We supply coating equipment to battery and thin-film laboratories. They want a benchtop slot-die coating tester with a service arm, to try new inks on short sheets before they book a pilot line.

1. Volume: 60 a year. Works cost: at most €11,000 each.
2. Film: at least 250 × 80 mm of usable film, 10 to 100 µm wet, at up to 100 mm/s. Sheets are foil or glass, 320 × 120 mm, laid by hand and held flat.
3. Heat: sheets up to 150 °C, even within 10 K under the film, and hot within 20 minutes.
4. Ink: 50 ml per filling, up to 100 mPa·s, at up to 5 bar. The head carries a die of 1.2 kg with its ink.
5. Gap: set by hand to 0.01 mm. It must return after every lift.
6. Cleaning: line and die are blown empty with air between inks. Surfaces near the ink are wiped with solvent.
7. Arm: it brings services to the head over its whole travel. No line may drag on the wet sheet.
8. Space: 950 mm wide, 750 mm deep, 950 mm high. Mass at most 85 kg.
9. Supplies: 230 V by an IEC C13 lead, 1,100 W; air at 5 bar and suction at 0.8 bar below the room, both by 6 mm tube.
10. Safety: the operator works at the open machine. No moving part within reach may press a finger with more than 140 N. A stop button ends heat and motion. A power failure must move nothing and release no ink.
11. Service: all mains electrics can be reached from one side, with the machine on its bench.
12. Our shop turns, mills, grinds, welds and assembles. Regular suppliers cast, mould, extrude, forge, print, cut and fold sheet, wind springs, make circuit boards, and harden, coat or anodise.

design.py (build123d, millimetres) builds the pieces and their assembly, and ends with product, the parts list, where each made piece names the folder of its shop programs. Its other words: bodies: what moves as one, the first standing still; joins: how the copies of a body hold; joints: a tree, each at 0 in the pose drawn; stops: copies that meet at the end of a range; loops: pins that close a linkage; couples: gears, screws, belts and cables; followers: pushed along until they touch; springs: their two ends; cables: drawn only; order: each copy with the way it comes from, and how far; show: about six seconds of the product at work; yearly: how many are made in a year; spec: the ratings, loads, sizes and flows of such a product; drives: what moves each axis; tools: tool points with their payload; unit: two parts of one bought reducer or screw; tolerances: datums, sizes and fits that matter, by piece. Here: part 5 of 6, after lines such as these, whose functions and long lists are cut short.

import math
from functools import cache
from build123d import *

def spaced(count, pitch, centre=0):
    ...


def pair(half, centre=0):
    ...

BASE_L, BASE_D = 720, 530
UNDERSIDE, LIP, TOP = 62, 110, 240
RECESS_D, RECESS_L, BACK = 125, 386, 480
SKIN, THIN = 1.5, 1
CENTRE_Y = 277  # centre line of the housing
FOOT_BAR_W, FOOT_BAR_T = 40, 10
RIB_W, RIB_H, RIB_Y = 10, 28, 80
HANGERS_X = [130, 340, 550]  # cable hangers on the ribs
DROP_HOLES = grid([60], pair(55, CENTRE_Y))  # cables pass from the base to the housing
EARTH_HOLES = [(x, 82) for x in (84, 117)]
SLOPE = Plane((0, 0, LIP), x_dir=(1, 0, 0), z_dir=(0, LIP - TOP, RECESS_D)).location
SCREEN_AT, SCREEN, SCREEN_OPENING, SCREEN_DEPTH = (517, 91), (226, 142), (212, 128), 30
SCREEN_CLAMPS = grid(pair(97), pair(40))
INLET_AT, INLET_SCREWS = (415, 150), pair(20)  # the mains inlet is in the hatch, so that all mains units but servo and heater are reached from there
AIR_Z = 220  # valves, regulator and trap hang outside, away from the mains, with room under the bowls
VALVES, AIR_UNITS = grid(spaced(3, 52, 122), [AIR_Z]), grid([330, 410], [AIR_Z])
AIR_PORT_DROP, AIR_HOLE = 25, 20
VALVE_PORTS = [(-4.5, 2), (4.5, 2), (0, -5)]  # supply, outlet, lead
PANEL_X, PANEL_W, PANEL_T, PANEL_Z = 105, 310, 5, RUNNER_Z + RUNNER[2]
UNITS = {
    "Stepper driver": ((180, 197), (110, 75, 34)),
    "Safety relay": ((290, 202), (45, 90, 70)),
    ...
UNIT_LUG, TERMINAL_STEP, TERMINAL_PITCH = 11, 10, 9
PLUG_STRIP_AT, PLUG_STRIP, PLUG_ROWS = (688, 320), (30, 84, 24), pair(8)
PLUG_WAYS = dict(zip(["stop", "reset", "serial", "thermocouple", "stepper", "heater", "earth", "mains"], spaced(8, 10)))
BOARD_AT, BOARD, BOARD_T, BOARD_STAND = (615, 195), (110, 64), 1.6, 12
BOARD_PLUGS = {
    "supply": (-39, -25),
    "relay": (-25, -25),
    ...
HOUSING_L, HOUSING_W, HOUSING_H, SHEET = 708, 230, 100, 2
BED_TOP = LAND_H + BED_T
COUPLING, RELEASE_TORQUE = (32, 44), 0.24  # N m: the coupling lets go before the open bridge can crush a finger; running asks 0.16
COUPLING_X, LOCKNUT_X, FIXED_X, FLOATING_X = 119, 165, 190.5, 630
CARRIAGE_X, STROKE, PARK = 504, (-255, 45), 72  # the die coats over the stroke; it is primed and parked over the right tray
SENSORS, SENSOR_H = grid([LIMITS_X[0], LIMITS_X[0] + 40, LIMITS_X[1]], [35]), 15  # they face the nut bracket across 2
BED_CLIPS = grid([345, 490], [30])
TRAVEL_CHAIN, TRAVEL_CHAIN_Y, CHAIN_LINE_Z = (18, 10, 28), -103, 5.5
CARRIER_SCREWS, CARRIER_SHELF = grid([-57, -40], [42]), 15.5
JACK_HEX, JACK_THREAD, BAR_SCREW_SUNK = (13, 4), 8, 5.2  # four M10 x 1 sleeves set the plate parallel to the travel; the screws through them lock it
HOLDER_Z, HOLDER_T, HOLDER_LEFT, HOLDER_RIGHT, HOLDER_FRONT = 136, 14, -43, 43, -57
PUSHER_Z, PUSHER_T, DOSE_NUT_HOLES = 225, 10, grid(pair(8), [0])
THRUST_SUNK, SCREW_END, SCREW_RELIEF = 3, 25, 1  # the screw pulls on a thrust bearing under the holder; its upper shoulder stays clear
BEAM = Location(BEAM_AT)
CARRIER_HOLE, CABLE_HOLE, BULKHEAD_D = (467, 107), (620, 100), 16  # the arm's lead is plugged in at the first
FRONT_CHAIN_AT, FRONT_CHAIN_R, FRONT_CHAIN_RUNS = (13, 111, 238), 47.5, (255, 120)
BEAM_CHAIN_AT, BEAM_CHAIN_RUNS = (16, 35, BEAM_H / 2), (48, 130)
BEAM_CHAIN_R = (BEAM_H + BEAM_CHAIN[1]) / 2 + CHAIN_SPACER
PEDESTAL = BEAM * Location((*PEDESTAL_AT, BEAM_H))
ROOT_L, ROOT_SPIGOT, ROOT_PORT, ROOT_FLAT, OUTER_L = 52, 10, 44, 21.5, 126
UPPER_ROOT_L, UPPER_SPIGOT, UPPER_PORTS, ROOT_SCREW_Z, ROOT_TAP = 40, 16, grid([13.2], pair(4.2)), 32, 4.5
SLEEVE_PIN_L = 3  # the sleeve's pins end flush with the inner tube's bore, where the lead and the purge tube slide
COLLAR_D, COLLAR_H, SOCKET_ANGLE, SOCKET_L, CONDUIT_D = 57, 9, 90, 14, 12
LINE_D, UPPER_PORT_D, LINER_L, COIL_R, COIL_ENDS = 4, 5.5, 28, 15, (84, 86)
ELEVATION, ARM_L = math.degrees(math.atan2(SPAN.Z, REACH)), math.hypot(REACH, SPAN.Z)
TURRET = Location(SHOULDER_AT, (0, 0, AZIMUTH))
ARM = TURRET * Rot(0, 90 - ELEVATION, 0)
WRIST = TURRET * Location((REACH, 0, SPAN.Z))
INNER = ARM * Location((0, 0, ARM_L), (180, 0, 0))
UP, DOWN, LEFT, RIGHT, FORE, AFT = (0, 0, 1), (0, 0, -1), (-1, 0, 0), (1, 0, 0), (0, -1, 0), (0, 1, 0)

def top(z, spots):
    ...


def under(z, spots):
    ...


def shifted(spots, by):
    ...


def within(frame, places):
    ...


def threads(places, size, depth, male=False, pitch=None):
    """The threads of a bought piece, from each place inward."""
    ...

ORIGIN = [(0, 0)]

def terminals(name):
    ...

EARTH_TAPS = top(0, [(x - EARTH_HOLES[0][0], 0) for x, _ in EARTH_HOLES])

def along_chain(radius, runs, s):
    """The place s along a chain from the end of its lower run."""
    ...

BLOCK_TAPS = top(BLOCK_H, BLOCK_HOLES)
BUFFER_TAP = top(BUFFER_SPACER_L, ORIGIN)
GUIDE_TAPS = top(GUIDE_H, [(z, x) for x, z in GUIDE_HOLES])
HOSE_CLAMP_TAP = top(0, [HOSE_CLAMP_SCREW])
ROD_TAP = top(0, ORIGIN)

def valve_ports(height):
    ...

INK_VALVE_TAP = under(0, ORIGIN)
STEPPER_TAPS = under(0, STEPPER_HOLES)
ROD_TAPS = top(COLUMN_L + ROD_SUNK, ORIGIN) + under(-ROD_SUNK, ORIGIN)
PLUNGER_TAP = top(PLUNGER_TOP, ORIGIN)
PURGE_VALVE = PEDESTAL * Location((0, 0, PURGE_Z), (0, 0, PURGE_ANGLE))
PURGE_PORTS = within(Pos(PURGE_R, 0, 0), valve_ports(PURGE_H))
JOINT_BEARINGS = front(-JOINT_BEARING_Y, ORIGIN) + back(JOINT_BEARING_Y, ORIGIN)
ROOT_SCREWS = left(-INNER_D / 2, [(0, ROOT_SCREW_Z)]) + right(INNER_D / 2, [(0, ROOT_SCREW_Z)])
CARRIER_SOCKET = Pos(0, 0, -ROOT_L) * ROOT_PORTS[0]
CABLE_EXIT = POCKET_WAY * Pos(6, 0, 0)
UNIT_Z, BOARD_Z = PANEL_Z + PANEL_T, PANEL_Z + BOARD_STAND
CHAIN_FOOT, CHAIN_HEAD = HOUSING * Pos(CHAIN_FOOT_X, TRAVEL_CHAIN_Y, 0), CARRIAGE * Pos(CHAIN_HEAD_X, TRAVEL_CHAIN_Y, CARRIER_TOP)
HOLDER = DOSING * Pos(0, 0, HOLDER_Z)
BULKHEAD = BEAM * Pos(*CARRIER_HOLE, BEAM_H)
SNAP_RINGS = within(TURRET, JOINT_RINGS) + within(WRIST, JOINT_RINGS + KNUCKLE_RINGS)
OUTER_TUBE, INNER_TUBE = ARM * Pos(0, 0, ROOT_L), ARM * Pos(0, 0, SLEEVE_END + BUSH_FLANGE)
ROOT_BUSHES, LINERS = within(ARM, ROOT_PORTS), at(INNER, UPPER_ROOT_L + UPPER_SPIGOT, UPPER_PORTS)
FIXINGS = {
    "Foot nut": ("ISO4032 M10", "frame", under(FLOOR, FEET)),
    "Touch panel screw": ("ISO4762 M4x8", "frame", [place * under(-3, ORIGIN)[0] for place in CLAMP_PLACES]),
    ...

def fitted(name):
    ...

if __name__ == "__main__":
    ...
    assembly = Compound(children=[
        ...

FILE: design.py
        *fitted("Fan screw"),  # Fan screw
        *fitted("Fan nut"),  # Fan nut
        *fitted("Air unit screw"),  # Air unit screw
        *fitted("Air unit nut"),  # Air unit nut

        *fitted("Duct screw"),  # Duct screw
        *fitted("Duct nut"),  # Duct nut
        *fitted("Earth bar screw"),  # Earth bar screw
        *fitted("Ledge screw"),  # Ledge screw
        *fitted("Ledge nut"),  # Ledge nut
        *fitted("Ledge clinch nut"),  # Ledge clinch nut
        *fitted("Front chain screw"),  # Front chain screw
        *fitted("Chain bracket screw"),  # Chain bracket screw
        *fitted("Hatch nut"),  # Hatch nut
        *fitted("Hatch screw"),  # Hatch screw
        *fitted("Bed clip screw"),  # Bed clip screw
        *fitted("Top screw"),  # Top screw
        *fitted("Top nut"),  # Top nut
        *fitted("Vacuum inlet screw"),  # Vacuum inlet screw
        *fitted("Unit screw"),  # Unit screw
        *fitted("Board standoff"),  # Board standoff
        *fitted("Board screw"),  # Board screw
        *fitted("Bottom cover screw"),  # Bottom cover screw
        *fitted("Bed screw"),  # Bed screw
        *fitted("Chain foot nut"),  # Chain foot nut
        *fitted("Chain foot screw"),  # Chain foot screw
        *fitted("Chain head nut"),  # Chain head nut
        *fitted("Chain head screw"),  # Chain head screw
        *fitted("Carrier screw"),  # Carrier screw
        *fitted("Rail screw"),  # Rail screw
        *fitted("Travel sensor screw"),  # Travel sensor screw
        *fitted("Support screw"),  # Support screw
        *fitted("End plate screw"),  # End plate screw
        *fitted("Servo screw"),  # Servo screw
        *fitted("Ball nut screw"),  # Ball nut screw
        *fitted("Block screw"),  # Block screw
        *fitted("Carriage screw"),  # Carriage screw
        *fitted("Plate screw"),  # Plate screw
        *fitted("Heater screw"),  # Heater screw
        *fitted("Cut-out screw"),  # Cut-out screw
        *fitted("Terminal screw"),  # Terminal screw
        *fitted("Earth stud"),  # Earth stud
        *fitted("Insulator screw, thread lock"),  # Insulator screw, thread lock
        *fitted("Shield screw"),  # Shield screw
        *fitted("Bar screw"),  # Bar screw
        *fitted("Red panel screw"),  # Red panel screw
        *fitted("Deck screw"),  # Deck screw
        *fitted("Front upright screw"),  # Front upright screw
        *fitted("Rear upright screw"),  # Rear upright screw
        *fitted("Upright cover screw"),  # Upright cover screw
        *fitted("Upright back screw"),  # Upright back screw
        *fitted("Lift rail screw"),  # Lift rail screw
        *fitted("Anvil screw"),  # Anvil screw
        *fitted("Yoke screw"),  # Yoke screw
        *fitted("Dial set screw"),  # Dial set screw
        *fitted("Rod screw, thread lock"),  # Rod screw, thread lock
        *fitted("Speed valve screw"),  # Speed valve screw
        *fitted("Hose bracket screw"),  # Hose bracket screw
        *fitted("Hose clamp screw"),  # Hose clamp screw
        *fitted("Lift block screw"),  # Lift block screw
        *fitted("Micrometer arm screw"),  # Micrometer arm screw
        *fitted("Crossbar screw"),  # Crossbar screw
        *fitted("Bonding screw"),  # Bonding screw
        *fitted("Crossbar end screw"),  # Crossbar end screw
        *fitted("Cylinder screw"),  # Cylinder screw
        *fitted("Die screw"),  # Die screw
        *fitted("Die bolt"),  # Die bolt
        *fitted("Die washer"),  # Die washer
        *fitted("Die levelling screw"),  # Die levelling screw
        *fitted("Die levelling nut"),  # Die levelling nut
        *fitted("Stand screw"),  # Stand screw
        *fitted("Pillar foot screw"),  # Pillar foot screw
        *fitted("Pillar top screw"),  # Pillar top screw
        *fitted("Shelf set screw"),  # Shelf set screw
        *fitted("Ink valve screw"),  # Ink valve screw
        *fitted("Holder side screw"),  # Holder side screw
        *fitted("Column foot screw"),  # Column foot screw
        *fitted("Column top screw"),  # Column top screw
        *fitted("Rod foot screw"),  # Rod foot screw
        *fitted("Rod top screw"),  # Rod top screw
        *fitted("Swivel post screw"),  # Swivel post screw
        *fitted("Dose sensor screw"),  # Dose sensor screw
        *fitted("Stepper screw"),  # Stepper screw
        *fitted("Thrust nut"),  # Thrust nut
        *fitted("Lead nut screw, thread lock"),  # Lead nut screw, thread lock
        *fitted("Post screw"),  # Post screw
        *fitted("Beam floor screw"),  # Beam floor screw
        *fitted("Floor clinch nut"),  # Floor clinch nut
        *fitted("Cover clinch nut"),  # Cover clinch nut
        *fitted("Beam cover screw"),  # Beam cover screw
        *fitted("Beam cap screw"),  # Beam cap screw
        *fitted("Strip screw"),  # Strip screw
        *fitted("Beam chain screw"),  # Beam chain screw
        *fitted("Rear chain screw"),  # Rear chain screw
        *fitted("Union screw"),  # Union screw
        *fitted("Pedestal screw"),  # Pedestal screw
        *fitted("Purge valve screw"),  # Purge valve screw
        *fitted("Spindle screw, thread lock"),  # Spindle screw, thread lock
        *fitted("Neck set screw, thread lock"),  # Neck set screw, thread lock
        *fitted("Drum screw"),  # Drum screw
        *fitted("Root screw"),  # Root screw
        *fitted("Root nut"),  # Root nut
        *fitted("Shoulder pin screw, thread lock"),  # Shoulder pin screw, thread lock
        *fitted("Wrist pin screw, thread lock"),  # Wrist pin screw, thread lock
        *fitted("Knuckle screw, thread lock"),  # Knuckle screw, thread lock
        *fitted("Bush screw, thread lock"),  # Bush screw, thread lock
        *fitted("Bush washer"),  # Bush washer
        *fitted("Collar screw"),  # Collar screw
        *fitted("Collar nut"),  # Collar nut
    ])


# ================================================================ the product
STAINLESS, ALUMINIUM, STEEL = "stainless steel 304", "aluminium 6061-T6", "steel DC01"
BRUSHED, BRIGHT, BLACK, RED, PALE = "stainless steel", "aluminium", "#141414 paint", "#cc0a18 paint", "#d4d5d6 paint"
ANODISED = "#141414 anodised"
BLACK_PLASTIC, GREY_PLASTIC = "black plastic", "grey plastic"


def made(material, finish, *names, **more):
    return {name: {"folder": name.lower().replace(" ", "_"), "material": material, "finish": finish, **more} for name in names}


def bought(what, finish, grams=None, threads=None, **more):
    return {"bought": what, "finish": finish, **({"grams": grams} if grams else {}), **({"threads": threads} if threads else {}), **more}


def screw_thread(size, z0, z1, pitch=None, male=True):
    return threads(top(z1, ORIGIN), size, z1 - z0, male, pitch)


HMI, START, STOP = "touch panel 7 inch 24 V 8 W", "push button 22 mm 24 V, one make contact", "emergency stop button 22 mm 24 V, two break contacts"
SERVO_MOTOR = "AC servo motor 60 mm 230 V 200 W 0.64 N m with absolute encoder"
BALL_SCREW, LEAD_SCREW = "ball screw 16 x 10 C5 with flanged nut, ends machined", "lead screw Tr8 x 2 with acetal nut, ends machined"
TRAVEL_GUIDE, FRONT_GUIDE, REAR_GUIDE = "profile rail size 15 x 520 with two blocks", "miniature profile rail size 15 x 80 with block", "miniature profile rail size 15 x 230 with block"
DOSE_THRUST = "grooved thrust ball bearing F6-14M, 6 x 14 x 5, static rating 2.2 kN"
BK12, BF12 = "fixed bearing unit BK12", "floating bearing unit BF12"
AIR_GAUGE = "pressure gauge 48 mm, 0 to 10 bar, M10 x 1"
STEPPER_MOTOR, AIR_CYLINDER = "stepper motor NEMA 17 x 62, 24 V 1.7 A 0.65 N m", "flat compact low-friction air cylinder, bore 20, rod 10, stroke 15, 5 bar, with two 24 V position switches"
MICROMETER_HEAD, DIAL_GAUGE, INK_SYRINGE = "micrometer head 13 mm, 0.01, carbide tip, for 100 N, 9.5 mm stem threaded for a nut", "dial indicator 47 mm, 12 mm range, 8 mm stem", "stainless steel syringe 60 ml with Luer lock"

PIECES = {
    **made(STAINLESS, BRUSHED, "Rear panel", "Recess panel", "Console panel", "Console cheek", "Left side", "Right side", "Base rib", "Foot bar", "Panel runner", "Backing plate", "Chain ledge", "Service hatch",
           "Deck", "Drip tray", "Vacuum plate", "Heat shield", "Front upright", "Upright cover", "Upright cap", "Hose bracket", "Crossbar", "Micrometer arm", "Pillar",
           "Beam post", "Post cap", "Beam floor", "Beam end bar", "Beam cover", "Beam doubler", "Beam cap", "Beam strip", "Spindle", "Joint pin"),
    **made("stainless steel 316", BRUSHED, "Die back", "Die front", "Die shim"),
    **made("stainless steel 420", BRUSHED, "Anvil"),
    **made(STAINLESS, BRUSHED, "Counter spring"),
    **made("galvanised steel DX51D", "zinc steel", "Bottom cover"),
    **made("aluminium 5052-H32", BRIGHT, "Electrical panel"),
    **made("aluminium 5052-H32", ANODISED, "Chain carrier"),
    **made(STEEL, RED, "Red front", "Red rear", "Red end"),
    **made(ALUMINIUM, BRIGHT, "Heater plate", "Front bar", "Rear bar", "Valve shelf", "Dosing column", "Bearing plate", "Motor spacer", "Stepper plate", "Pusher", "Swivel post", "Pedestal"),
    **made(ALUMINIUM, ANODISED, "Bed", "Motor end plate", "Far end plate", "Nut bracket", "Carriage side", "Carriage plate", "Rear upright", "Yoke", "Front lift bracket", "Rear lift bracket",
           "Dosing stand", "Syringe holder", "Syringe saddle", "Chain bracket"),
    **made(ALUMINIUM, "#4a4a48 anodised", "Dosing foot plate"),
    **made(ALUMINIUM, PALE, "Shoulder housing", "Wrist housing", "Shoulder cap", "Wrist cap", "Lower root"),
    **made(ALUMINIUM, "polished aluminium", "Outer tube", "Inner tube"),
    **made(ALUMINIUM, "polished aluminium", "Upper root", threads=threads(ROOT_SCREWS, 3, ROOT_TAP)),
    **made("acetal (POM)", "#c8c8c6 plastic", "Slide sleeve", "Mouth bush"),
    **made("PA12", BLACK_PLASTIC, "Arm collar"),
    **made("silicone", "red rubber", "Gasket"),
    **made("silicone", "#a8a69e rubber", "Plate seal"),
    **made("FR4", "green plastic", "Interface board"),
    "Foot pad": bought("levelling foot 66 mm, M10", BLACK_PLASTIC, 55),
    "Foot stud": bought("levelling foot 66 mm, M10", BRUSHED, 50, screw_thread(10, 42, 84)),
    "Small grommet": bought("grommet for a 20 mm hole", "black rubber", material="rubber"),
    "Large grommet": bought("grommet for a 30 mm hole", "black rubber", material="rubber"),
    "Cable bush": bought("rubber cable bush for a 9.5 mm hole", "black rubber", material="rubber"),
    "Root bush": bought("rubber strain-relief bush for a 9.5 mm hole, grips 4 mm", "black rubber", material="rubber"),
    "Port liner": bought("rubber cable sleeve 4 x 5.5 x 28 with a collar", "black rubber", material="rubber"),
    "Post bush": bought("rubber cable bush for an 18 mm hole", "black rubber", material="rubber"),
    "Touch panel": bought(HMI, "#3c464e plastic", 700, threads(under(-SCREEN_DEPTH, SCREEN_CLAMPS), 4, 8)),
    "Touch glass": bought(HMI, "#a0a0a2 plastic", 50),
    "Touch panel clamp": bought("panel mounting clamp", "zinc steel", 15),
    "Start switch": bought(START, BLACK_PLASTIC, 35, screw_thread(22, -14, 0, 1.5)),
    "Start bezel": bought(START, "chrome", 10),
    "Start cap": bought(START, "#12a088 plastic", 4),
    "Stop switch": bought(STOP, BLACK_PLASTIC, 45, screw_thread(22, -14, 0, 1.5)),
    "Stop cap": bought(STOP, "red plastic", 15),
    "Switch nut": bought("ring nut M22 x 1.5", BLACK_PLASTIC, 2, screw_thread(22, -SKIN - 5, -SKIN, 1.5, False)),
    "Mains inlet": bought("mains inlet IEC C14 230 V with switch and 6.3 A fuse", BLACK_PLASTIC, 40),
    "Fan": bought("fan 80 mm 24 V 2 W", BLACK_PLASTIC, 80),
    "Filter regulator": bought("air filter-regulator, 0.5 to 6 bar", GREY_PLASTIC, 160),
    "Liquid trap": bought("vacuum liquid trap", GREY_PLASTIC, 120),
    "Vacuum inlet": bought("vacuum inlet block with non-return valve, 6 mm push-in", "#2a2826 plastic", 60),
    "Cable duct": bought("slotted cable duct 24 x 22", GREY_PLASTIC, 25),
    "Earth bar": bought("earth bar, four ways", "brass", 30, threads(EARTH_TAPS, 4, 9)),
    "Front chain": bought("cable chain 15 x 20, R48, with end brackets", BLACK_PLASTIC, 80),
    "Beam chain": bought("cable chain 14 x 18, R55, with end brackets", BLACK_PLASTIC, 50),
    "Rear chain": bought("cable chain 14 x 18, 17 links, with end brackets", BLACK_PLASTIC, 40),
    "Cable hanger": bought("cable hanger with an edge clip for 10 mm", BLACK_PLASTIC, 4),
    "Travel chain end": bought("cable chain 10 x 18, R28, 460 long, with end brackets", BLACK_PLASTIC, 3),
    "Chain spacer": bought("spacer 10 x 3.4 x 5", BLACK_PLASTIC, 1),
    "Strip pad": bought("square washer 3.4 x 9 x 1", BRUSHED, 0.5),
    "Strip bumper": {"bought": "FOOT 10x3"},
    "Mains filter": bought("mains filter 230 V 6 A", "zinc steel", 200),
    "Terminal strip": bought("terminal strip 230 V 16 A, ten ways", GREY_PLASTIC, 90),
    "Contactor": bought("safety contactor 230 V 9 A with a mirror contact, coil 24 V 3 W", GREY_PLASTIC, 350),
    "Safety relay": bought("safety relay 24 V 2 W, two channels, monitored reset, four 6 A contacts", "yellow plastic", 240),
    "Plug strip": bought("terminal strip 230 V 16 A with eight keyed multi-pole plugs", GREY_PLASTIC, 110),
    "Solid-state relay": bought("solid-state relay 230 V 10 A on its heat sink", BLACK_PLASTIC, 280),
    "Power supply": bought("power supply 230 V to 24 V 6.5 A 150 W", BRIGHT, 480),
    "Servo drive": bought("servo drive 230 V 200 W, 4.8 A peak, with limit inputs and safe torque off", BLACK_PLASTIC, 800),
    "Controller": bought("programmable controller 24 V 6 W, two pulse outputs", "#3c464e plastic", 380),
    "Thermocouple module": bought("thermocouple input module 24 V 1 W", "#3c464e plastic", 130),
    "Stepper driver": bought("stepper driver 24 V 3 A", BLACK_PLASTIC, 230),
    "Lift valve": bought("solenoid poppet valve 3/3, closed centre: all ports shut without power, 7 bar, two coils 24 V 2 W", BRIGHT, 190),
    "Air valve": bought("solenoid valve 3/2, normally closed, direct acting, vacuum to 7 bar, 24 V 2 W", BRIGHT, 130),
    "Travel rail": bought(TRAVEL_GUIDE, "blackened steel", 750),
    "Travel block": bought(TRAVEL_GUIDE, "blackened steel", 180, threads(BLOCK_TAPS, 4, 6)),
    "Servo motor": bought(SERVO_MOTOR, BLACK, 950),
    "Servo shaft": bought(SERVO_MOTOR, "steel", 70),
    "Servo coupling": bought(f"backlash-free ball-detent safety coupling 38 x 44, clamp hubs with bores 14 and 10, set and sealed at {RELEASE_TORQUE} N m", BRIGHT, 110),
    "Ball screw": bought(BALL_SCREW, "steel", 700, screw_thread(12, LOCKNUT_X, LOCKNUT_X + 12, 1)),
    "Ball nut": bought(BALL_SCREW, "steel", 200),
    "Fixed support": bought(BK12, "blackened steel", 360),
    "Fixed support rings": bought(BK12, "steel", 45),
    "Lock nut": bought("bearing lock nut M12 x 1", "blackened steel", 15, screw_thread(12, 0, 8, 1, False)),
    "Floating support": bought(BF12, "blackened steel", 290),
    "Floating support ring": bought(BF12, "steel", 10),
    "Buffer": bought("polyurethane stop buffer 12 x 12 on a steel plate, stud M5 x 10", BLACK_PLASTIC, 5, screw_thread(5, -10, 0)),
    "Buffer spacer": bought("steel hexagon spacer M5 x 50, 10 across flats, male and female", "zinc steel", 33, screw_thread(5, -10, 0) + threads(BUFFER_TAP, 5, 12)),
    "Levelling sleeve": bought("hollow levelling screw M10 x 1 for an M5 screw", BRUSHED, 7, screw_thread(10, JACK_HEX[1], JACK_HEX[1] + JACK_THREAD, 1)),
    "Nut shim": bought("shim rings 5.5 x 10, 0.6 to 1.4 in all, chosen at assembly", "steel", 0.5),
    "Travel sensor": bought("inductive limit and home switch 24 V, senses any metal at 4 mm", BLACK_PLASTIC, 12),
    "Heater": bought("mica plate heater 400 x 150 in a steel sheath, 230 V 800 W, wound 2.5 times as close over the last 25 of each end", BRUSHED, 820),
    "Thermocouple": bought("screw-in thermocouple type K, M3", BRUSHED, 3, screw_thread(3, -4, 0)),
    "Thermal cut-out": bought("thermal cut-out 180 C, 230 V 10 A, self-holding until the mains is switched off", BLACK_PLASTIC, 6),
    "Heater terminal": bought("ceramic terminal block 230 V, three ways", "white ceramic", 18),
    "Earth lock washer": bought("toothed lock washer 4.3 x 8", BRUSHED, 0.2),
    "Disc spring": bought("disc spring 8 x 4.2, 0.65 high when free, 200 N as fitted", BRUSHED, 0.2),
    "Plate spring": bought("two nested disc springs 8 x 3.2 x 0.5, 1.2 high when free, 500 N as fitted", BRUSHED, 0.3),
    "Vacuum elbow": bought("push-in elbow M10 x 1, 6 mm tube, FKM seals", "nickel", 22, screw_thread(10, -7, 0, 1)),
    "Insulator": bought("ceramic spacer 12 x 5.5 x 16", "white ceramic", 5, material="ceramic"),
    "Upright cap screw": bought("low-head socket screw M8 x 12, head 15 x 3", BRUSHED, 8, screw_thread(8, -12, 0)),
    "Front lift rail": bought(FRONT_GUIDE, "steel", 85),
    "Front lift block": bought(FRONT_GUIDE, "steel", 60, threads(GUIDE_TAPS, 3, 4)),
    "Rear lift rail": bought(REAR_GUIDE, "blackened steel", 245),
    "Rear lift block": bought(REAR_GUIDE, "blackened steel", 60, threads(GUIDE_TAPS, 3, 4)),
    "Hose clamp": bought("hose saddle 15 x 13", BLACK_PLASTIC, 5, threads(HOSE_CLAMP_TAP, 3, 6)),
    "Pressure gauge": bought(AIR_GAUGE, BLACK, 65, screw_thread(10, -7, 0, 1)),
    "Gauge ring": bought(AIR_GAUGE, "chrome", 5),
    "Dial case": bought(DIAL_GAUGE, "#e4e4e0 paint", 70),
    "Dial bezel": bought(DIAL_GAUGE, "#22262c plastic", 15),
    "Dial face": bought(DIAL_GAUGE, "white plastic", 10),
    "Dial plunger": bought(DIAL_GAUGE, "steel", 7),
    "Speed valve": bought("twin throttle block for air, M10 x 1", BLACK, 25, threads(valve_ports(22), 10, 8, pitch=1)),
    "Brass adaptor": bought("reducer M10 x 1 to M5", "brass", 9, screw_thread(10, -6, 0, 1) + screw_thread(5, 1, 7, male=False)),
    "Small fitting": bought("push-in fitting M5, 4 mm tube, stainless steel 316", BRUSHED, 3, screw_thread(5, -4, 0)),
    "Tube fitting": bought("push-in fitting M10 x 1, 6 mm tube", "nickel", 14, screw_thread(10, -6, 0, 1)),
    "Air fitting": bought("push-in fitting M10 x 1, 4 mm tube", "nickel", 14, screw_thread(10, -6, 0, 1)),
    "Lift cylinder": bought(AIR_CYLINDER, BLACK, 210),
    "Cylinder rod": bought(AIR_CYLINDER, "steel", 21, threads(ROD_TAP, 6, 14)),
    "Cylinder spacer": bought("spacer 8 x 4.5 x 7", BRUSHED, 2),
    "Lift switch": bought(AIR_CYLINDER, BLACK_PLASTIC, 3),
    "Spring anchor": bought("spring anchor M4 with an eye", BRUSHED, 2, screw_thread(4, -8, 0)),
    "Micrometer sleeve": bought(MICROMETER_HEAD, BRIGHT, 30, screw_thread(9.5, -15, -9, 0.5)),
    "Micrometer lock ring": bought(MICROMETER_HEAD, BLACK, 3),
    "Micrometer thimble": bought(MICROMETER_HEAD, BRIGHT, 35),
    "Micrometer nut": bought("stem nut M9.5 x 0.5", BRIGHT, 2, screw_thread(9.5, 0, 4, 0.5, False)),
    "Spring washer": bought("spring lock washer DIN 7980, 3 mm", BRUSHED, 0.1),
    "Sleeve pin": {"bought": f"ISO2338 3x{SLEEVE_PIN_L}"},
    "Die pin": {"bought": "ISO2338 3x12"},
    "Hanger pin": {"bought": "ISO2338 5x20"},
    "Pillar seat": bought("spacer 15 x 4.5 x 7", BLACK, 3),
    "Ink valve": bought("air-operated ink valve 3/2, ink shut off without pilot air, stainless steel 316 body, PTFE diaphragm, with a non-return valve in its purge port", BRUSHED, 60, threads(INK_VALVE_TAP, 4, 8)),
    "Junction box": bought("sensor junction box 24 V, four ways", BLACK_PLASTIC, 8),
    "Cable clip": bought("cable clip 4 mm", BLACK_PLASTIC, 1),
    "Slot nut": bought("slot nut 6, M3", "zinc steel", 1, screw_thread(3, -3.3, -0.3, male=False)),
    "Dose sensor": bought("inductive limit and home switch 24 V, flat, senses any metal at 3 mm", BLACK_PLASTIC, 6),
    "Screw bearing outer": {"bought": "BEARING 626"},
    "Screw bearing inner": {"bought": "BEARING 626"},
    "Thrust bearing race": bought(DOSE_THRUST, "steel", 2.2),
    "Thrust bearing washer": bought(DOSE_THRUST, "steel", 1.3),
    "Stepper flange": bought(STEPPER_MOTOR, BRIGHT, 30, threads(STEPPER_TAPS, 3, 4.5)),
    "Stepper stator": bought(STEPPER_MOTOR, BLACK, 300),
    "Stepper end": bought(STEPPER_MOTOR, BRIGHT, 40),
    "Stepper rotor": bought(STEPPER_MOTOR, "steel", 130),
    "Stepper coupling": bought("clamp coupling 16 x 24, bores 6 and 5", BRIGHT, 8),
    "Lead screw": bought(LEAD_SCREW, BRUSHED, 59, screw_thread(6, -SCREW_END, -HOLDER_T - 0.5)),
    "Lead nut": bought(LEAD_SCREW, "grey plastic", 3),
    "Guide rod": bought("hardened linear shaft 8 h6 x 171, both ends tapped M5", "chrome", 64, threads(ROD_TAPS, 5, 13)),
    "Linear bush": bought("plain linear bearing 8 x 15 x 24, PTFE lined", "steel", 13),
    "Syringe barrel": bought(INK_SYRINGE, BRUSHED, 260),
    "Syringe plunger": bought(INK_SYRINGE, BRUSHED, 80, threads(PLUNGER_TAP, 4, 10)),
    "Plunger knob": bought("knurled thumb screw M4 x 18", BLACK_PLASTIC, 5, screw_thread(4, -PUSHER_T - 8, 0)),
    "Saddle screw": bought("knurled thumb screw M4 x 16", "blackened steel", 5, screw_thread(4, -16, 0)),
    "Luer elbow": bought("Luer-lock elbow with a nut for 3 mm tube, stainless steel 316, 10 bar", BRUSHED, 9),
    "Tube union": bought("push-in union 6 mm with foot", "nickel", 15),
    "Arm socket": bought("bulkhead socket, four poles 4 A, M16 x 1.5 with an M12 x 1 coupling", BLACK_PLASTIC, 12, screw_thread(BULKHEAD_D, -14, 0, 1.5) + screw_thread(12, 2.5, 8, 1)),
    "Arm socket nut": bought("ring nut M16 x 1.5", BLACK_PLASTIC, 2, screw_thread(BULKHEAD_D, -SKIN - 5, -SKIN, 1.5, False)),
    "Arm plug": bought("keyed plug M12 x 1, four crimp contacts 4 A, with a grip for 12 mm conduit", BLACK_PLASTIC, 10, screw_thread(12, 2.5, 8, 1, False)),
    "Purge valve": bought("solenoid valve 2/2, normally closed, 24 V 2 W, with needle throttle and saddle", BLACK, 60, threads(PURGE_PORTS, 10, 8, pitch=1)),
    "Swivel bearing outer": {"bought": "BEARING 6804"},
    "Swivel bearing inner": {"bought": "BEARING 6804"},
    "Arm bearing outer": {"bought": "BEARING 6801"},
    "Arm bearing inner": {"bought": "BEARING 6801"},
    "Snap ring": bought("snap ring SB 21 for a bore", "blackened steel", 0.8, material="spring steel"),
    "Cap ring": {"bought": "ORING 20.5x1.5"},
    "Spindle washer": bought("washer 9 x 23 x 2", BRUSHED, 6),
    "Pin washer": bought("washer 5.3 x 14.5 x 1.2", BRUSHED, 1),
    **{name: {"bought": standard, "finish": BRUSHED} for name, (standard, _, _) in FIXINGS.items()},
    # clinch nuts in stainless sheet are the hardened kind that is made for it
    **{name: {"bought": FIXINGS[name][0], "finish": BRUSHED, "material": "hardened stainless steel A286"}
       for name in ("Air unit nut", "Ledge clinch nut", "Hatch nut", "Chain foot nut", "Floor clinch nut", "Cover clinch nut")},
}


def copies(*names):
    """'Pillar*4' stands for four copies, 'Pillar-2' for itself, and 'Yoke' for the only one."""
    found = []
    for name in names:
        piece, _, count = name.partition("*")
        found += [name] if name.rpartition("-")[2].isdigit() else [f"{piece}-{k + 1}" for k in range(int(count or 1))]
    return found


def body(name, *pieces):
    return {name: copies(*pieces, *[f"{fixing}*{len(places)}" for fixing, (_, owner, places) in FIXINGS.items() if owner == name])}


BODIES = {
    "frame": copies("Rear panel"),
    **body("carriage", "Travel block*4", "Ball nut", "Nut bracket", "Nut shim*4", "Chain carrier", "Travel chain end-2", "Carriage side*2", "Carriage plate", "Front upright", "Rear upright", "Upright cover", "Upright cap", "Upright cap screw", "Front lift rail",
           "Rear lift rail", "Anvil", "Hose bracket", "Hose clamp", "Yoke", "Pressure gauge", "Dial case", "Dial bezel", "Dial face", "Speed valve", "Brass adaptor-1", "Small fitting-1",
           "Air fitting*2", "Cylinder rod", "Spring anchor-1", "Counter spring", "Gauge ring"),
    **body("ball screw", "Servo shaft", "Servo coupling", "Ball screw", "Fixed support rings", "Lock nut", "Floating support ring"),
    **body("head", "Front lift block", "Rear lift block", "Front lift bracket", "Rear lift bracket", "Crossbar", "Lift cylinder", "Cylinder spacer*4", "Micrometer arm", "Micrometer sleeve",
           "Micrometer nut", "Micrometer lock ring", "Spring washer*12", "Thrust bearing race", "Spring anchor-2", "Lift switch*2", "Hanger pin*2",
           "Die back", "Die shim", "Die front", "Die pin*2", "Small fitting-3", "Dosing stand*2", "Dosing foot plate", "Pillar seat*4", "Pillar*4", "Valve shelf", "Ink valve", "Syringe holder",
           "Junction box", "Cable clip", "Dosing column", "Slot nut*2", "Dose sensor*2", "Bearing plate", "Screw bearing outer*2", "Motor spacer*4", "Stepper plate", "Stepper flange",
           "Stepper stator", "Stepper end", "Guide rod*2", "Syringe barrel", "Luer elbow", "Syringe saddle", "Saddle screw*2", "Swivel post", "Arm bearing inner-5", "Arm bearing inner-6", "Pin washer-5"),
    **body("thimble", "Micrometer thimble"),
    **body("dial plunger", "Dial plunger"),
    **body("lead screw", "Stepper rotor", "Stepper coupling", "Lead screw", "Screw bearing inner*2", "Thrust bearing washer"),
    **body("pusher", "Pusher", "Lead nut", "Linear bush*3", "Syringe plunger", "Plunger knob"),
    **body("turret", "Spindle", "Spindle washer", "Swivel bearing inner*2", "Shoulder housing", "Shoulder cap*2", "Arm bearing outer-1", "Arm bearing outer-2", "Snap ring*2", "Cap ring*2"),
    **body("arm", "Lower root", "Root bush*2", "Outer tube", "Arm collar", "Mouth bush", "Joint pin-1", "Arm bearing inner-1", "Arm bearing inner-2", "Pin washer-1", "Pin washer-2"),
    **body("inner tube", "Inner tube", "Slide sleeve", "Sleeve pin*2", "Upper root", "Port liner*2", "Joint pin-2", "Arm bearing inner-3", "Arm bearing inner-4", "Pin washer-3", "Pin washer-4"),
    **body("knuckle", "Wrist housing", "Wrist cap*2", "Cap ring-3", "Cap ring-4", *[f"{name}-{k}" for name in ("Arm bearing outer", "Snap ring") for k in (3, 4, 5, 6)]),
}


def joined(how, piece, *others):
    return [[*copies(piece), other, how] for other in copies(*others)]


def paired(how, these, those):
    return [[a, b, how] for a, b in zip(copies(*these), copies(*those))]


JOINS = [
    *joined("weld", "Rear panel", "Recess panel", "Console panel", "Left side", "Right side", "Base rib*2", "Backing plate*2"),
    *joined("weld", "Recess panel", "Console panel", "Console cheek", "Left side"),
    *joined("weld", "Console panel", "Console cheek", "Right side"),
    *joined("weld", "Left side", "Foot bar-1", "Base rib*2"),
    *joined("weld", "Right side", "Foot bar-2", "Base rib*2"),
    *paired("weld", ["Beam post*2"], ["Post cap*2"]),
    *paired("press", ["Backing plate*2"], ["Post bush*2"]),
    *joined("weld", "Beam floor", "Beam end bar*2"),
    *joined("weld", "Beam cover", "Beam doubler"),
    *[join for k in (1, 2) for join in joined("weld", f"Panel runner-{k}", "Foot bar*2")],
    *joined("press", "Electrical panel", "Board standoff*4"),
    *joined("press", "Chain ledge", "Ledge clinch nut"),
    *joined("press", "Rear panel", "Chain foot nut*2", "Air unit nut*10"),
    *joined("press", "Chain carrier", "Chain head nut*2"),
    *joined("glue", "Vacuum plate", "Plate seal"),
    *paired("clamp", ["Cable hanger*6"], 3 * ["Base rib-1"] + 3 * ["Base rib-2"]),
    *joined("press", "Right side", "Hatch nut*5"),
    *joined("press", "Beam floor", "Floor clinch nut*3"),
    *joined("press", "Beam cover", "Cover clinch nut*4"),
    *joined("glue", "Touch panel", "Touch glass"),
    *joined("glue", "Beam strip", "Strip bumper"),
    *joined("rests", "Deck", "Drip tray*2"),
    *joined("clamp", "Servo coupling", "Servo shaft", "Ball screw"),
    *joined("clamp", "Stepper coupling", "Stepper rotor", "Lead screw"),
    *joined("clamp", "Arm collar", "Outer tube"),
    # every inner ring below sits on a k5 journal, which is drawn at its nominal size
    *joined("press", "Ball screw", "Floating support ring"),
    *joined("press", "Die back", "Die pin*2"),
    *joined("press", "Crossbar", "Hanger pin*2"),
    *joined("press", "Lead screw", "Screw bearing inner*2"),
    *paired("press", ["Syringe holder", "Bearing plate"], ["Screw bearing outer*2"]),
    *joined("press", "Pusher", "Linear bush*3"),
    *joined("press", "Pedestal", "Swivel bearing outer*2"),
    *joined("press", "Spindle", "Swivel bearing inner*2"),
    *joined("press", "Shoulder housing", "Arm bearing outer*2"),
    *joined("press", "Wrist housing", *[f"Arm bearing outer-{k}" for k in (3, 4, 5, 6)]),
    *paired("snap", ["Snap ring*6"], 2 * ["Shoulder housing"] + 4 * ["Wrist housing"]),
    *paired("snap", ["Cap ring*4"], 2 * ["Shoulder housing"] + 2 * ["Wrist housing"]),
    *paired("press", ["Cap ring*4"], ["Shoulder cap*2", "Wrist cap*2"]),
    *joined("press", "Joint pin-1", "Lower root", "Arm bearing inner-1", "Arm bearing inner-2"),
    *joined("press", "Joint pin-2", "Upper root", "Arm bearing inner-3", "Arm bearing inner-4"),
    *joined("press", "Swivel post", "Arm bearing inner-5", "Arm bearing inner-6"),
    *joined("press", "Lower root", "Outer tube", "Root bush*2"),
    *joined("press", "Upper root", "Port liner*2"),
    *joined("press", "Red front", "Cable bush-1"),
    *joined("press", "Pressure gauge", "Gauge ring"),
    *joined("press", "Syringe barrel", "Luer elbow"),
    *joined("clamp", "Syringe saddle", "Syringe barrel"),
    *joined("press", "Inner tube", "Upper root", "Slide sleeve", "Sleeve pin*2"),
]


def point(frame, *offset):
    return [round(v, 3) for v in (frame * Pos(*offset or (0, 0, 0))).position]


def way(frame, direction=UP):
    return [round(v, 6) for v in (frame * Pos(direction)).position - frame.position]


def joint(name, kind, on, moves, frame, axis, limits=None, **more):
    return {"name": name, "type": kind, "on": on, "moves": moves, "at": point(frame), "axis": way(frame, axis), **({"range": list(limits)} if limits else {}), **more}


def stop(name, value, *between):
    return {"joint": name, "at": value, "between": copies(*between)}


# ---------------------------------------------------------------- order of assembly
def put(names, direction=UP, travel=60):
    return {"put": copies(*names.split(", ")), "from": list(direction), "travel": travel}


def from_below(names, direction, travel, *aside):
    """In through the open bottom of the base."""
    return {"put": copies(*names.split(", ")), "path": [[v * travel for v in direction], *aside, [0, 0, -TOP]]}


def group(name, direction, travel, *steps):
    """Steps that are done aside, and the step that brings the result."""
    return [{"group": name, "steps": list(steps)}, {"put": [f"@{name}"], "from": list(direction), "travel": travel}]


def fasten(*names, travel=None):
    """One step for each fixing and each side that it comes from."""
    steps = []
    for name in names:
        standard, _, places = FIXINGS[name]
        sides = {}
        for k, place in enumerate(places):
            sides.setdefault(tuple(way(place)), []).append(f"{name}-{k + 1}")
        length = int(standard.partition("x")[2] or 8)
        steps += [{"put": these, "from": list(side), "travel": travel or length + 1} for side, these in sides.items()]
    return steps


def bearing(kind, k, place, direction=UP, travel=15):
    return put(f"{kind} outer-{k}, {kind} inner-{k}", way(place, direction), travel)


def washers(numbers, direction):
    return put(", ".join(f"Spring washer-{k}" for k in numbers), direction, 5)


def snap_rings(*numbers):
    return [put(f"Snap ring-{k}", way(SNAP_RINGS[k - 1]), 15) for k in numbers]


def pin_joint(frame, k):
    """Pin, bearings and washers of the shoulder (1) or the wrist (2)."""
    ends = list(zip((2 * k - 1, 2 * k), within(frame, JOINT_BEARINGS)))
    return [put(f"Joint pin-{k}", way(frame, AFT), 50), *[bearing("Arm bearing", n, place) for n, place in ends], *[put(f"Pin washer-{n}", way(place), 10) for n, place in ends]]


OUTWARD, INWARD, ALONG_ARM, DOWN_ARM = way(SLOPE), way(SLOPE, DOWN), way(ARM), way(ARM, DOWN)

BASE_STEPS = [
    put("Rear panel"), *fasten("Chain foot nut", "Air unit nut"), put("Recess panel", FORE), put("Console panel", FORE), put("Console cheek", RIGHT, 5), put("Base rib*2", DOWN, 180), put("Backing plate*2", FORE, 10),
    put("Left side", LEFT), *group("right side", RIGHT, 60, put("Right side"), *fasten("Hatch nut")),
    *group("runners", DOWN, 60, put("Foot bar*2"), put("Panel runner*2")),
    put("Small grommet-1", FORE, 10), put("Large grommet*2", UP, 10), put("Cable hanger*6", DOWN, 20), *fasten("Top screw", "Top nut"),
    put("Touch panel, Touch glass", OUTWARD, 40), put("Touch panel clamp*4", INWARD, 10), *fasten("Touch panel screw"),
    put("Start switch, Start bezel, Start cap", OUTWARD), from_below("Switch nut-1", INWARD, 48, [-FOOT_BAR_W, 0, 0]), put("Stop switch, Stop cap", RIGHT), put("Switch nut-2", LEFT, 45),
    from_below("Fan", FORE, 60), *fasten("Fan screw"), from_below("Fan nut*4", FORE, 40),
    put("Filter regulator, Liquid trap, Lift valve, Air valve*2", AFT), *fasten("Air unit screw"),
    put("Cable duct", AFT, 30), *fasten("Duct screw"), from_below("Duct nut*2", AFT, 30), put("Earth bar", DOWN, 20), *fasten("Earth bar screw"),
    *group("ledge", FORE, 30, put("Chain ledge"), *fasten("Ledge clinch nut")), *fasten("Ledge screw"), from_below("Ledge nut*3", AFT, 40),
    put("Vacuum inlet", DOWN, 20), *fasten("Vacuum inlet screw"),
]
DRIVE_STEPS = [
    *group("drive", UP, 100,
           put("Bed"), put("Travel rail*2"), *fasten("Rail screw"), put("Travel block-3, Travel block-4", RIGHT, 140), put("Travel block-1, Travel block-2", LEFT, 390),
           put("Travel sensor*3, Cable clip-2, Cable clip-3"), *fasten("Travel sensor screw", "Bed clip screw"),
           *group("screw", UP, 60, put("Ball screw, Ball nut"), put("Nut bracket", RIGHT, 150), *fasten("Ball nut screw"), put("Fixed support, Fixed support rings", LEFT, 60), put("Lock nut", LEFT, 25),
                  put("Floating support, Floating support ring", RIGHT, 25), put("Servo coupling", LEFT, 20)),
           *fasten("Support screw"), put("Carriage side*2"), *fasten("Block screw"), put("Nut shim*4", UP, 10), put("Carriage plate"), *fasten("Carriage screw"),
           *group("carrier", FORE, 30, put("Chain carrier"), *fasten("Chain head nut"), put("Travel chain end-2", UP, 10), *fasten("Chain head screw")), *fasten("Carrier screw"),
           put("Motor end plate", LEFT), put("Far end plate", RIGHT), *fasten("End plate screw"), put("Servo motor, Servo shaft", LEFT), *fasten("Servo screw")),
    *fasten("Bed screw"), put("Buffer spacer*2", RIGHT, 12), put("Buffer*2", RIGHT, 12), put("Buffer-3, Buffer-4", LEFT, 12), put("Travel chain end-1", UP, 15), *fasten("Chain foot screw"),
]
TABLE_STEPS = [
    *group("table", UP, 40,
           put("Vacuum plate"), put("Plate seal, Gasket", DOWN, 20),
           put("Heater plate", DOWN, 20), put("Plate spring*10", DOWN, 20), *fasten("Plate screw"), put("Heater", DOWN, 20), *fasten("Heater screw"),
           put("Vacuum elbow, Thermocouple, Thermal cut-out, Heater terminal", DOWN, 20), *fasten("Cut-out screw", "Terminal screw"),
           put("Insulator*4", DOWN, 10), put("Front bar, Rear bar", DOWN, 20), put("Disc spring*4, Earth lock washer*2, Levelling sleeve*4", DOWN, 12),
           *fasten("Insulator screw, thread lock"), *fasten("Earth stud")[:1], put("Heat shield", DOWN, 10), *fasten("Shield screw")),
    *fasten("Bar screw"), put("Deck", AFT, HOUSING_W), *fasten("Deck screw"), put("Red end-1", LEFT), put("Red end-2", RIGHT), put("Red rear", AFT, 30),
    *group("red front", FORE, 30, put("Red front"), put("Chain bracket, Cable bush-1", FORE, 10), *fasten("Chain bracket screw")),
    *fasten("Red panel screw"), put("Front chain", FORE, 30), *fasten("Front chain screw"),
]
BRIDGE_STEPS = [
    *group("front upright", FORE, 60,
           put("Front upright"), put("Front lift rail", AFT, 20), *fasten("Lift rail screw")[:1], put("Front lift block", UP, 80), put("Anvil", FORE, 20), *fasten("Anvil screw"),
           *group("speed valve", AFT, 30, put("Speed valve"), put("Brass adaptor-1", UP, 10), put("Small fitting-1", UP, 10), put("Air fitting-1", DOWN, 10)), *fasten("Speed valve screw"),
           put("Front lift bracket", AFT, 20), washers(range(5, 9), AFT), *fasten("Lift block screw")[:1], put("Micrometer arm", FORE, 50), *fasten("Micrometer arm screw")),
    *fasten("Front upright screw"),
    *group("hose saddle", FORE, 30, put("Hose bracket"), put("Hose clamp", DOWN, 10), *fasten("Hose clamp screw")), *fasten("Hose bracket screw"),
    *group("rear upright", AFT, 120,
           put("Rear upright"), put("Upright cover", LEFT, 50), *fasten("Upright cover screw", "Upright back screw"), put("Upright cap"), put("Upright cap screw", UP, 13),
           put("Rear lift rail", FORE, 20), *fasten("Lift rail screw")[1:], put("Rear lift block", DOWN, 60), put("Rear lift bracket", FORE, 20), washers(range(9, 13), FORE),
           *fasten("Lift block screw")[1:], put("Spring anchor-1", RIGHT, 10), put("Spring anchor-2", AFT, 10), put("Counter spring", RIGHT, 20)),
    *fasten("Rear upright screw"), *group("crossbar", UP, 60, put("Crossbar"), put("Hanger pin*2", RIGHT, 12)), *fasten("Crossbar screw", "Bonding screw", "Crossbar end screw"),
    put("Cylinder spacer*4"), put("Lift cylinder, Cylinder rod, Lift switch*2"), *fasten("Cylinder screw"), *group("yoke", UP, 60, put("Yoke"), put("Air fitting-2", DOWN, 10)),
    *fasten("Yoke screw", "Rod screw, thread lock"),
    put("Pressure gauge, Gauge ring", UP, 10), put("Dial case, Dial bezel, Dial face, Dial plunger", UP, 80), *fasten("Dial set screw"),
    put("Micrometer nut", FORE, 20), put("Micrometer sleeve, Micrometer lock ring, Micrometer thimble", UP, 40),
    *group("die", RIGHT, 30, put("Die back"), put("Die pin*2", RIGHT, 10), put("Die shim", RIGHT, 10), put("Die front", RIGHT, 10), *fasten("Die screw"), put("Small fitting-3", RIGHT, 10),
           *fasten("Die levelling nut", "Die levelling screw")),
    *fasten("Die washer", "Die bolt"),
]
DOSING_STEPS = [
    put("Dosing stand*2"),
    *group("pillars", UP, 40, put("Dosing foot plate"), put("Pillar seat*4"), put("Pillar*4"), *fasten("Pillar foot screw")), *fasten("Stand screw"),
    *group("shelf", UP, 90, put("Valve shelf"), put("Ink valve"), *fasten("Ink valve screw")), *fasten("Shelf set screw"),
    *group("holder", UP, 40, put("Syringe holder"), put("Dosing column"), *fasten("Column foot screw"),
           put("Junction box, Cable clip", LEFT, 20), *fasten("Holder side screw"), bearing("Screw bearing", 1, HOLDER)),
    *fasten("Pillar top screw", travel=200), put("Slot nut-1", UP, 130), put("Slot nut-2", UP, 40), put("Dose sensor*2", AFT, 10), *fasten("Dose sensor screw"),
    *group("pusher", UP, 130, put("Pusher"), put("Linear bush*2", UP, 10), put("Linear bush-3", DOWN, 26), put("Lead screw, Lead nut", UP, 100), *fasten("Lead nut screw, thread lock")),
    *group("motor", UP, 200, put("Bearing plate"), bearing("Screw bearing", 2, HOLDER, DOWN), put("Guide rod*2", DOWN, 10), *fasten("Rod top screw"), put("Motor spacer*4"), put("Stepper plate"),
           *group("stepper", UP, 45, put("Stepper flange, Stepper stator, Stepper end, Stepper rotor"), put("Stepper coupling", DOWN, 15)),
           washers(range(1, 5), DOWN), *fasten("Stepper screw")),
    *fasten("Column top screw"), *[{"put": [f"Rod foot screw-{k + 1}"], "path": [[0, 0, -21], [100, aside, 0]]} for k, aside in enumerate((-60, 0))],  # in between the pillars
    put("Thrust bearing race, Thrust bearing washer", DOWN, 16), *fasten("Thrust nut", travel=12),
    *group("syringe", FORE, 45, put("Syringe barrel, Syringe plunger"), put("Luer elbow", DOWN, 10)), put("Syringe saddle", FORE, 20), put("Saddle screw*2", FORE, 17), put("Plunger knob", UP, 20),
]
BEAM_STEPS = [
    *group("posts", AFT, 60, put("Beam post*2"), put("Post cap*2")), *fasten("Post screw"), put("Post bush*2", FORE, 12),
    *group("beam floor", UP, 30, put("Beam floor"), *fasten("Floor clinch nut"), put("Beam end bar*2", UP, 30)), *fasten("Beam floor screw"),
    *group("beam cover", UP, 90, put("Beam cover"), put("Beam doubler", DOWN, 90), *fasten("Cover clinch nut"), put("Small grommet-2, Arm socket", UP, 20), put("Arm socket nut", DOWN, 20),
           put("Tube union"), put("Rear chain"), *fasten("Union screw", "Rear chain screw")),
    put("Beam cap-1", LEFT), put("Beam cap-2", RIGHT), *fasten("Beam cap screw", "Beam cover screw"), put("Beam strip", FORE, 10), put("Strip pad*2, Strip bumper", FORE, 10), *fasten("Strip screw"),
    put("Chain spacer-1", DOWN, 10), put("Chain spacer-2", UP, 10), put("Beam chain", LEFT, 170), *fasten("Beam chain screw"),
    *group("pedestal", UP, 30, put("Pedestal"), bearing("Swivel bearing", 1, PEDESTAL, DOWN, 50), bearing("Swivel bearing", 2, PEDESTAL),
           put("Spindle", UP, 50), put("Spindle washer", DOWN, 45), *fasten("Spindle screw, thread lock")),
    *fasten("Pedestal screw"),
    *group("purge valve", way(PURGE_VALVE, RIGHT), 30, put("Purge valve"), put("Brass adaptor-2", UP, 10), put("Small fitting-2", UP, 10), put("Tube fitting", DOWN, 10)),
    *fasten("Purge valve screw"),
]
# Every bearing of the arm is pressed on the bench; the arm itself slips on the spindle and into the holder
ARM_STEPS = [
    *group("arm", UP, 60,
           put("Shoulder housing"), *snap_rings(1, 2), *fasten("Drum screw"),
           *group("outer link", ALONG_ARM, 45, put("Lower root"), put("Outer tube", ALONG_ARM, 25), put("Arm collar", ALONG_ARM, 150), *fasten("Collar screw", "Collar nut"),
                  *[put(f"Root bush-{k + 1}", way(place), 22) for k, place in enumerate(ROOT_BUSHES)]),
           *pin_joint(TURRET, 1), *fasten("Shoulder pin screw, thread lock"),
           *group("inner link", ALONG_ARM, 90, put("Inner tube"), put("Slide sleeve", DOWN_ARM, 35), put("Sleeve pin-1", way(ARM, FORE), 10), put("Sleeve pin-2", way(ARM, AFT), 10),
                  put("Mouth bush", ALONG_ARM, 50), *group("upper root", ALONG_ARM, 20, put("Upper root"), put("Port liner*2", DOWN_ARM, 30)), *fasten("Root nut", "Root screw")),
           *fasten("Bush washer", "Bush screw, thread lock"),
           *group("wrist", ALONG_ARM, 45, put("Wrist housing"), *snap_rings(3, 4, 5, 6), bearing("Arm bearing", 5, WRIST, DOWN), bearing("Arm bearing", 6, WRIST),
                  put("Swivel post", DOWN, 50), put("Pin washer-5", UP, 10), *fasten("Knuckle screw, thread lock")),
           *pin_joint(WRIST, 2), *fasten("Wrist pin screw, thread lock"),
           put("Cap ring-1, Cap ring-3", way(TURRET, FORE), 10), put("Cap ring-2, Cap ring-4", way(TURRET, AFT), 10),
           put("Shoulder cap-1, Wrist cap-1", way(TURRET, FORE), 10), put("Shoulder cap-2, Wrist cap-2", way(TURRET, AFT), 10)),
    *fasten("Neck set screw, thread lock", "Swivel post screw"), put("Arm plug", UP, 10),
]

# The drawer is wired on the bench, slides in, and is plugged up through the hatch
PANEL_STEPS = [
    *group("bottom cover", DOWN, 20, put("Bottom cover"), put("Small grommet-3", DOWN, 10)),
    *fasten("Bottom cover screw"), *group("feet", DOWN, 25, put("Foot pad*4, Foot stud*4"), put("Foot nut*4", UP, 30)), put("Drip tray*2", UP, 25),
    *group("electrics", RIGHT, BASE_L - PANEL_X + 10,
           put("Electrical panel"), *fasten("Board standoff"), put(", ".join([*UNITS, "Plug strip"])), *fasten("Unit screw"), put("Interface board"), *fasten("Board screw"),
           put("Earth lock washer-3", UP, 5), *fasten("Earth stud")[1:]),
    *group("hatch", RIGHT, 30, put("Service hatch"), put("Mains inlet", RIGHT, 30), *fasten("Mains inlet screw", "Mains inlet nut")), *fasten("Hatch screw"),
]


# ---------------------------------------------------------------- cables and tubes where covers hide them
MAINS, SIGNAL, EARTH, POWER, HOT = "black rubber", "grey plastic", "green plastic", "orange plastic", "white silicone"
HOT_EARTH = "green silicone"  # like every lead to the hot plate, it is silicone wire for 180 C
AIR, CLEAR_TUBE = "blue plastic", "#e8e8e6 plastic"


def cable(d, finish, *route):
    """A route is points, each with its direction or without, and the name of the body that carries the points after it."""
    owner, stations = "frame", []
    for item in route:
        if isinstance(item, str):
            owner = item
        else:
            stations.append((owner, Vector(*item[:3]), item[3:]))
    points = [p for _, p, _ in stations]
    first, last = (points[1] - points[0]).normalized(), (points[-1] - points[-2]).normalized()
    ways = [first, first, *[(b - a).normalized() for a, b in zip(points[1:-3], points[3:])], last, last]
    return {"d": d, "finish": finish, "through": [[name, [round(v, 2) for v in p], [round(v, 3) for v in given or w]] for (name, p, given), w in zip(stations, ways)]}


def along(frame, *points):
    return [point(frame, *p) for p in points]


def rising(x, y, z, level):
    return [(x, y, z), (x, y, level)]


def terminal(name, k, level=155):
    """Terminal k of a unit on the panel, and the point above it where its wire turns."""
    x, y = shifted(terminals(name), UNITS[name][0])[k]
    return rising(x, y, UNIT_Z + UNITS[name][1][2] - TERMINAL_STEP - 2, level)


def strip(name, side, level=155):
    """A way of the plug strip: its wired side (0), or its plug (1)."""
    return rising(*shifted([(PLUG_ROWS[side], PLUG_WAYS[name])], PLUG_STRIP_AT)[0], UNIT_Z + PLUG_STRIP[2] - 2, level)


def plug(name, level=155):
    return rising(*shifted([BOARD_PLUGS[name]], BOARD_AT)[0], BOARD_Z + BOARD_T + 7, level)


def arch(d, finish, start, end):
    """A jumper between two terminals."""
    a, b = Vector(start[-1]), Vector(end[-1])
    return cable(d, finish, *start, tuple((a + b) / 2 + Vector(0, 0, min(28, (b - a).length / 2))), *end[::-1])


def round_chain(centre, radius, runs):
    """Through a chain, from the end of its lower run to the end of its upper one."""
    marks = [0, runs[0] / 2, *[runs[0] + k * math.pi * radius / 4 for k in range(5)], *[runs[0] + math.pi * radius + runs[1] * k / 2 for k in (1, 2)]]
    return [point(centre * along_chain(radius, runs, s)) for s in marks]


FRONT_LOOP, BEAM_LOOP = (Pos(FRONT_CHAIN_AT), FRONT_CHAIN_R, FRONT_CHAIN_RUNS), (BEAM * Pos(BEAM_CHAIN_AT), BEAM_CHAIN_R, BEAM_CHAIN_RUNS)
# The conduit is 305 long and bows out behind the beam; the head's farthest place asks 272 of it
CONDUIT = [*along(BULKHEAD, (0, 0, 13), (0, 0, 20)), (596, 563, 464, 0.12, 0.12, 0.99), (599, 575, 504, -0.07, 0.42, 0.91), (564, 611, 542, -0.93, 0.36, 0.11), (492, 595, 557, -0.77, -0.64, 0.06),
           "arm", *along(OUTER_TUBE * CARRIER_SOCKET, (0, 0, SOCKET_L), (0, 0, 4))]
COIL_ENTRY = [(18, 0, ROOT_PORT, *LEFT), (3, 4, 48, -0.77, 0.32, 0.56), (-5, 7, 55, -0.66, 0.18, 0.73), (-14, 6, 69, -0.33, -0.33, 0.88)]  # from a port on +x, across the root
COIL_EXIT = (14.3, -5, ARM_L - COIL_ENDS[1] + 12, 0.08, 0.5, 0.86)  # toward a liner on +x


def headed(frame, *stations):
    """Points, each with its direction."""
    return [(*point(frame, *s[:3]), *way(frame, Vector(s[3:]).normalized())) for s in stations]


def through_arm(port_angle, liner, last):
    """From a port of the lower root, as a spiral up to the last angle, into a liner; then through the wrist to the top of its housing."""
    (x, y), first, steps = UPPER_PORTS[liner], port_angle + 210, 16
    rise = (ARM_L - sum(COIL_ENDS)) / steps
    step = (last - first) / steps
    coil = [headed(ARM * Rot(0, 0, first + k * step), (COIL_R, 0, COIL_ENDS[0] + k * rise, 0, COIL_R * math.radians(step), rise))[0] for k in range(steps + 1)]
    return ["arm", *headed(ARM * Rot(0, 0, port_angle), *COIL_ENTRY), *coil[:steps // 2], "inner tube", *coil[steps // 2:], *headed(ARM * Rot(0, 0, math.degrees(math.atan2(-y, x))), COIL_EXIT),
            *headed(LINERS[liner], (0, 0, 1.5, *DOWN), (0, 0, -LINER_L, *DOWN)), *headed(INNER, (x, y, 4, *DOWN)),
            "knuckle", *headed(WRIST * CABLE_EXIT, (2.3, -0.5 * y, 15, -0.1, 0, 1), (1, -0.55 * y, 32, *UP))]


def hung(side, dy, dz, last=0):
    """Leftward through the hangers of the front (-1) or rear (1) rib."""
    y, z = CENTRE_Y + side * (RIB_Y - RIB_W / 2 - 15) + dy, TOP - SKIN - RIB_H + 11 + dz
    return [(x, y, z, *LEFT) for x in (HANGERS_X[-1] + 15, *HANGERS_X[last:][::-1])]


def dropped(k, dx, dy):
    """Up through a hole in the base's top."""
    x, y = shifted(DROP_HOLES, (dx, dy))[k]
    return [(x + 26, y, TOP - 30, *LEFT), (x, y, TOP - 5, *UP), (x, y, TOP + 6, *UP)]


def half_turn(x, y, z, radius):
    """From (x, y, z) upward round the right, or with a negative radius downward round the left."""
    angles = [k * math.pi / 4 for k in range(5)]
    sign = math.copysign(1, radius)
    return [(x + radius * math.sin(a), y, z + radius * (1 - math.cos(a)), sign * math.cos(a), 0, sign * math.sin(a)) for a in angles]


def travel_chain(s=0):
    """From the fixed end to the moving one; the bend moves half as far as the carriage, but is drawn on it."""
    (x0, y, z0), (x1, _, z1) = point(CHAIN_FOOT, 0, s, CHAIN_LINE_Z), point(CHAIN_HEAD, 0, s, CHAIN_LINE_Z)
    return [(x0, y, z0, *RIGHT), (x0 + 10, y, z0, *RIGHT), "carriage", *half_turn(CARRIAGE_X + 40, y, z0, TRAVEL_CHAIN[2]), (x1, y, z1, *LEFT)]


def to_carriage(k):
    """One of the three lines that run through the travel chain, leave over the carrier's shelf, and climb the front upright."""
    s = 4.2 * (k - 1)
    x, y, z = point(CHAIN_HEAD, 0, s, CHAIN_LINE_Z)
    return [(54 - s, 218, 232, *UP), (54 - s, 218, 245, *UP), (57 - s, 203, 261), (70 - s, 182 + s, 256), (96, y, TOP + CHAIN_LINE_Z, *RIGHT), *travel_chain(s),
            *half_turn(CARRIAGE_X - 100, y, z, (TOP + CARRIER_SHELF + 2.4 - z) / 2), (428 + s / 2, 156 + s / 2, 261), (453, 137 + s, 270, *RIGHT), (481, 137 + s, 271), (499, 134 + s, 290),
            (501, 132 + s, 318), (488, 132 + s, 345), (464, 133 + s, 364), (446, 143 + s, 382)]


def to_travel_sensor(k):
    x, y = SENSORS[k][0], CENTRE_Y + SENSORS[k][1]
    lane, top_z, clips = y + 3.2 * (k - 1), TOP + BED_TOP + SENSOR_H, CENTRE_Y + BED_CLIPS[0][1] + 9
    on_bed = [(295, y, 270), *[(x + dx, clips, TOP + BED_TOP + 3.5, *RIGHT) for x, _ in BED_CLIPS for dx in pair(12)], (x - 45, y, 268)] if k == 2 else []
    return [(610, 290 + 4 * k, 212), *hung(1, 3.2 * k - 10, 0), *dropped(1, 6, 4 * k - 6), (68, 324 + 4 * k, 268), (88, lane + 10, 284), (122, lane + 5, 282), (155, lane + 0.5, 275),
            (min(x - 25, 265), lane, 276), *on_bed, (x - 10, y, top_z + 11), (x, y, top_z + 4), (x, y, top_z - 1)]


def wall_port(x, z):
    """Out through the rear wall, under an air unit's bracket."""
    return [(x, BACK - 8, AIR_Z - AIR_PORT_DROP + z, *AFT), (x, BACK + 6, AIR_Z - AIR_PORT_DROP + z, *AFT)]


def valve_port(k, port):
    return wall_port(VALVES[k][0] + VALVE_PORTS[port][0], VALVE_PORTS[port][1])


def air_unit_port(k, side):
    x = AIR_UNITS[k][0] + 3.5 * side
    return [wall_port(x, 0)[0], (x, BACK + 10, AIR_Z - AIR_PORT_DROP, *AFT)]


def away(points):
    """The same points, run the other way."""
    return [(*p[:3], *[-v for v in p[3:]]) for p in points[::-1]]


def along_wall(start, end, y):
    """From one port of the rear wall to another on its left."""
    (x0, _, z0, *_), (x1, _, z1, *_) = start[0], end[0]
    reach = BACK - 8 - y
    return [*away(start), (x0 - reach, y, z0, *LEFT), (x1 + reach, y, z1, *LEFT), *end]


def from_earth_bar(k):
    x = EARTH_HOLES[0][0] + spaced(4, 6, 16.5)[k]
    return [(x, 86, 104), (x, 98, 104)]


# Supply and control
#   230 V 6.3 A   mains inlet (switch and fuse) - plug strip - filter - terminal strip; 4.9 A with everything on
#     earth - earth bar on the base - a wire and a stud each for the electrical panel, the heater plate and the front bar; the red panels are bare under their screws
#     strip - power supply; strip - contactor - servo drive (200 W, 4.8 A peak) - servo motor and its encoder
#     contactor - solid-state relay - heater terminal - thermal cut-out - 800 W heater; thermocouple - module - controller
#   24 V 6.5 A    power supply - interface board (3 A fuse, 2.5 A drawn) - controller, touch panel, fan, safety relay, stepper driver (1.7 A) - plug on the beam - stepper motor
#     the board drives both coils of the lift valve and the ink, vacuum and purge valves (2 W each); it brings the three travel switches, the two dose switches and the two lift switches to the controller,
#     and the travel limits to the servo drive as well; the bridge returns only with the head up, and doses only with it down or parked
#     the servo drive's torque is limited just under the safety coupling's; if either gives, the bridge stops and must be homed again
#     after a coat the pump draws the bead back, the head lifts, and the bridge returns to park over the right tray
#     both contacts of the stop button go to the safety relay, which drops the contactor (servo and heater), takes the servo's torque off, and cuts the stepper driver and the valves;
#     it watches the contactor's mirror contact, and closes again only on the green button; a coat is started on the touch panel
#     without power every valve is shut: ink and purge gas are off, but only trapped air holds the head up, and a leak would let it sink until it has a rod lock
#     the screen of the head's cable bonds the head against static
#   air 5 bar     filter regulator - lift valve - throttle block - gauge and cylinder: one coil fills it and lifts the head, the other vents it and the head sinks, throttled to 10 mm/s
#                 filter regulator - pilot valve - throttle block - ink valve; filter regulator - purge valve - arm - ink valve, which then blows its line and the die empty over the tray
#   vacuum        plate - front chain - liquid trap - vacuum valve - inlet block - the user's pump
#   ink           syringe - ink valve - die; the ink and vacuum tubes are PTFE
CABLES = [
    # mains and earth
    cable(6, MAINS, (696.5, INLET_AT[0], 146), (689, INLET_AT[0], 146), (671, 395, 150, *FORE), *strip("mains", 1, 130)[::-1]),
    cable(3, EARTH, (696.5, INLET_AT[0], 166), (688, INLET_AT[0], 166), (662, 405, 182), (635, 355, 200), (600, 340, 216), *hung(1, 9, 2), (84, 320, 200), (48, 200, 125), (78, 122, 97), *from_earth_bar(1)[::-1]),
    cable(3, EARTH, *from_earth_bar(0), (80, 122, 101), (48, 138, 112), (34, 138, 130), (50, 137, 141, *RIGHT), (290, 137, 141, *RIGHT), (640, 137, 150), (700, 190, 180), (704, 310, 182), *strip("earth", 1)[::-1]),
    cable(3, EARTH, *strip("earth", 0, 118), (682, 362, 132), (688, 380, 110), (690, 394, UNIT_Z + 4), (690, 400, UNIT_Z + 2), (690, 406, UNIT_Z + 2)),
    cable(3, HOT_EARTH, *from_earth_bar(2), (90, 125, 100), (50, 175, 140), (55, 229, 222), (55, 229, 262), (80, 232, 292), (130, 234, 296), (172, 250, 322), (196, 272, 334), (197, 292, 343), (197, 301, 344)),
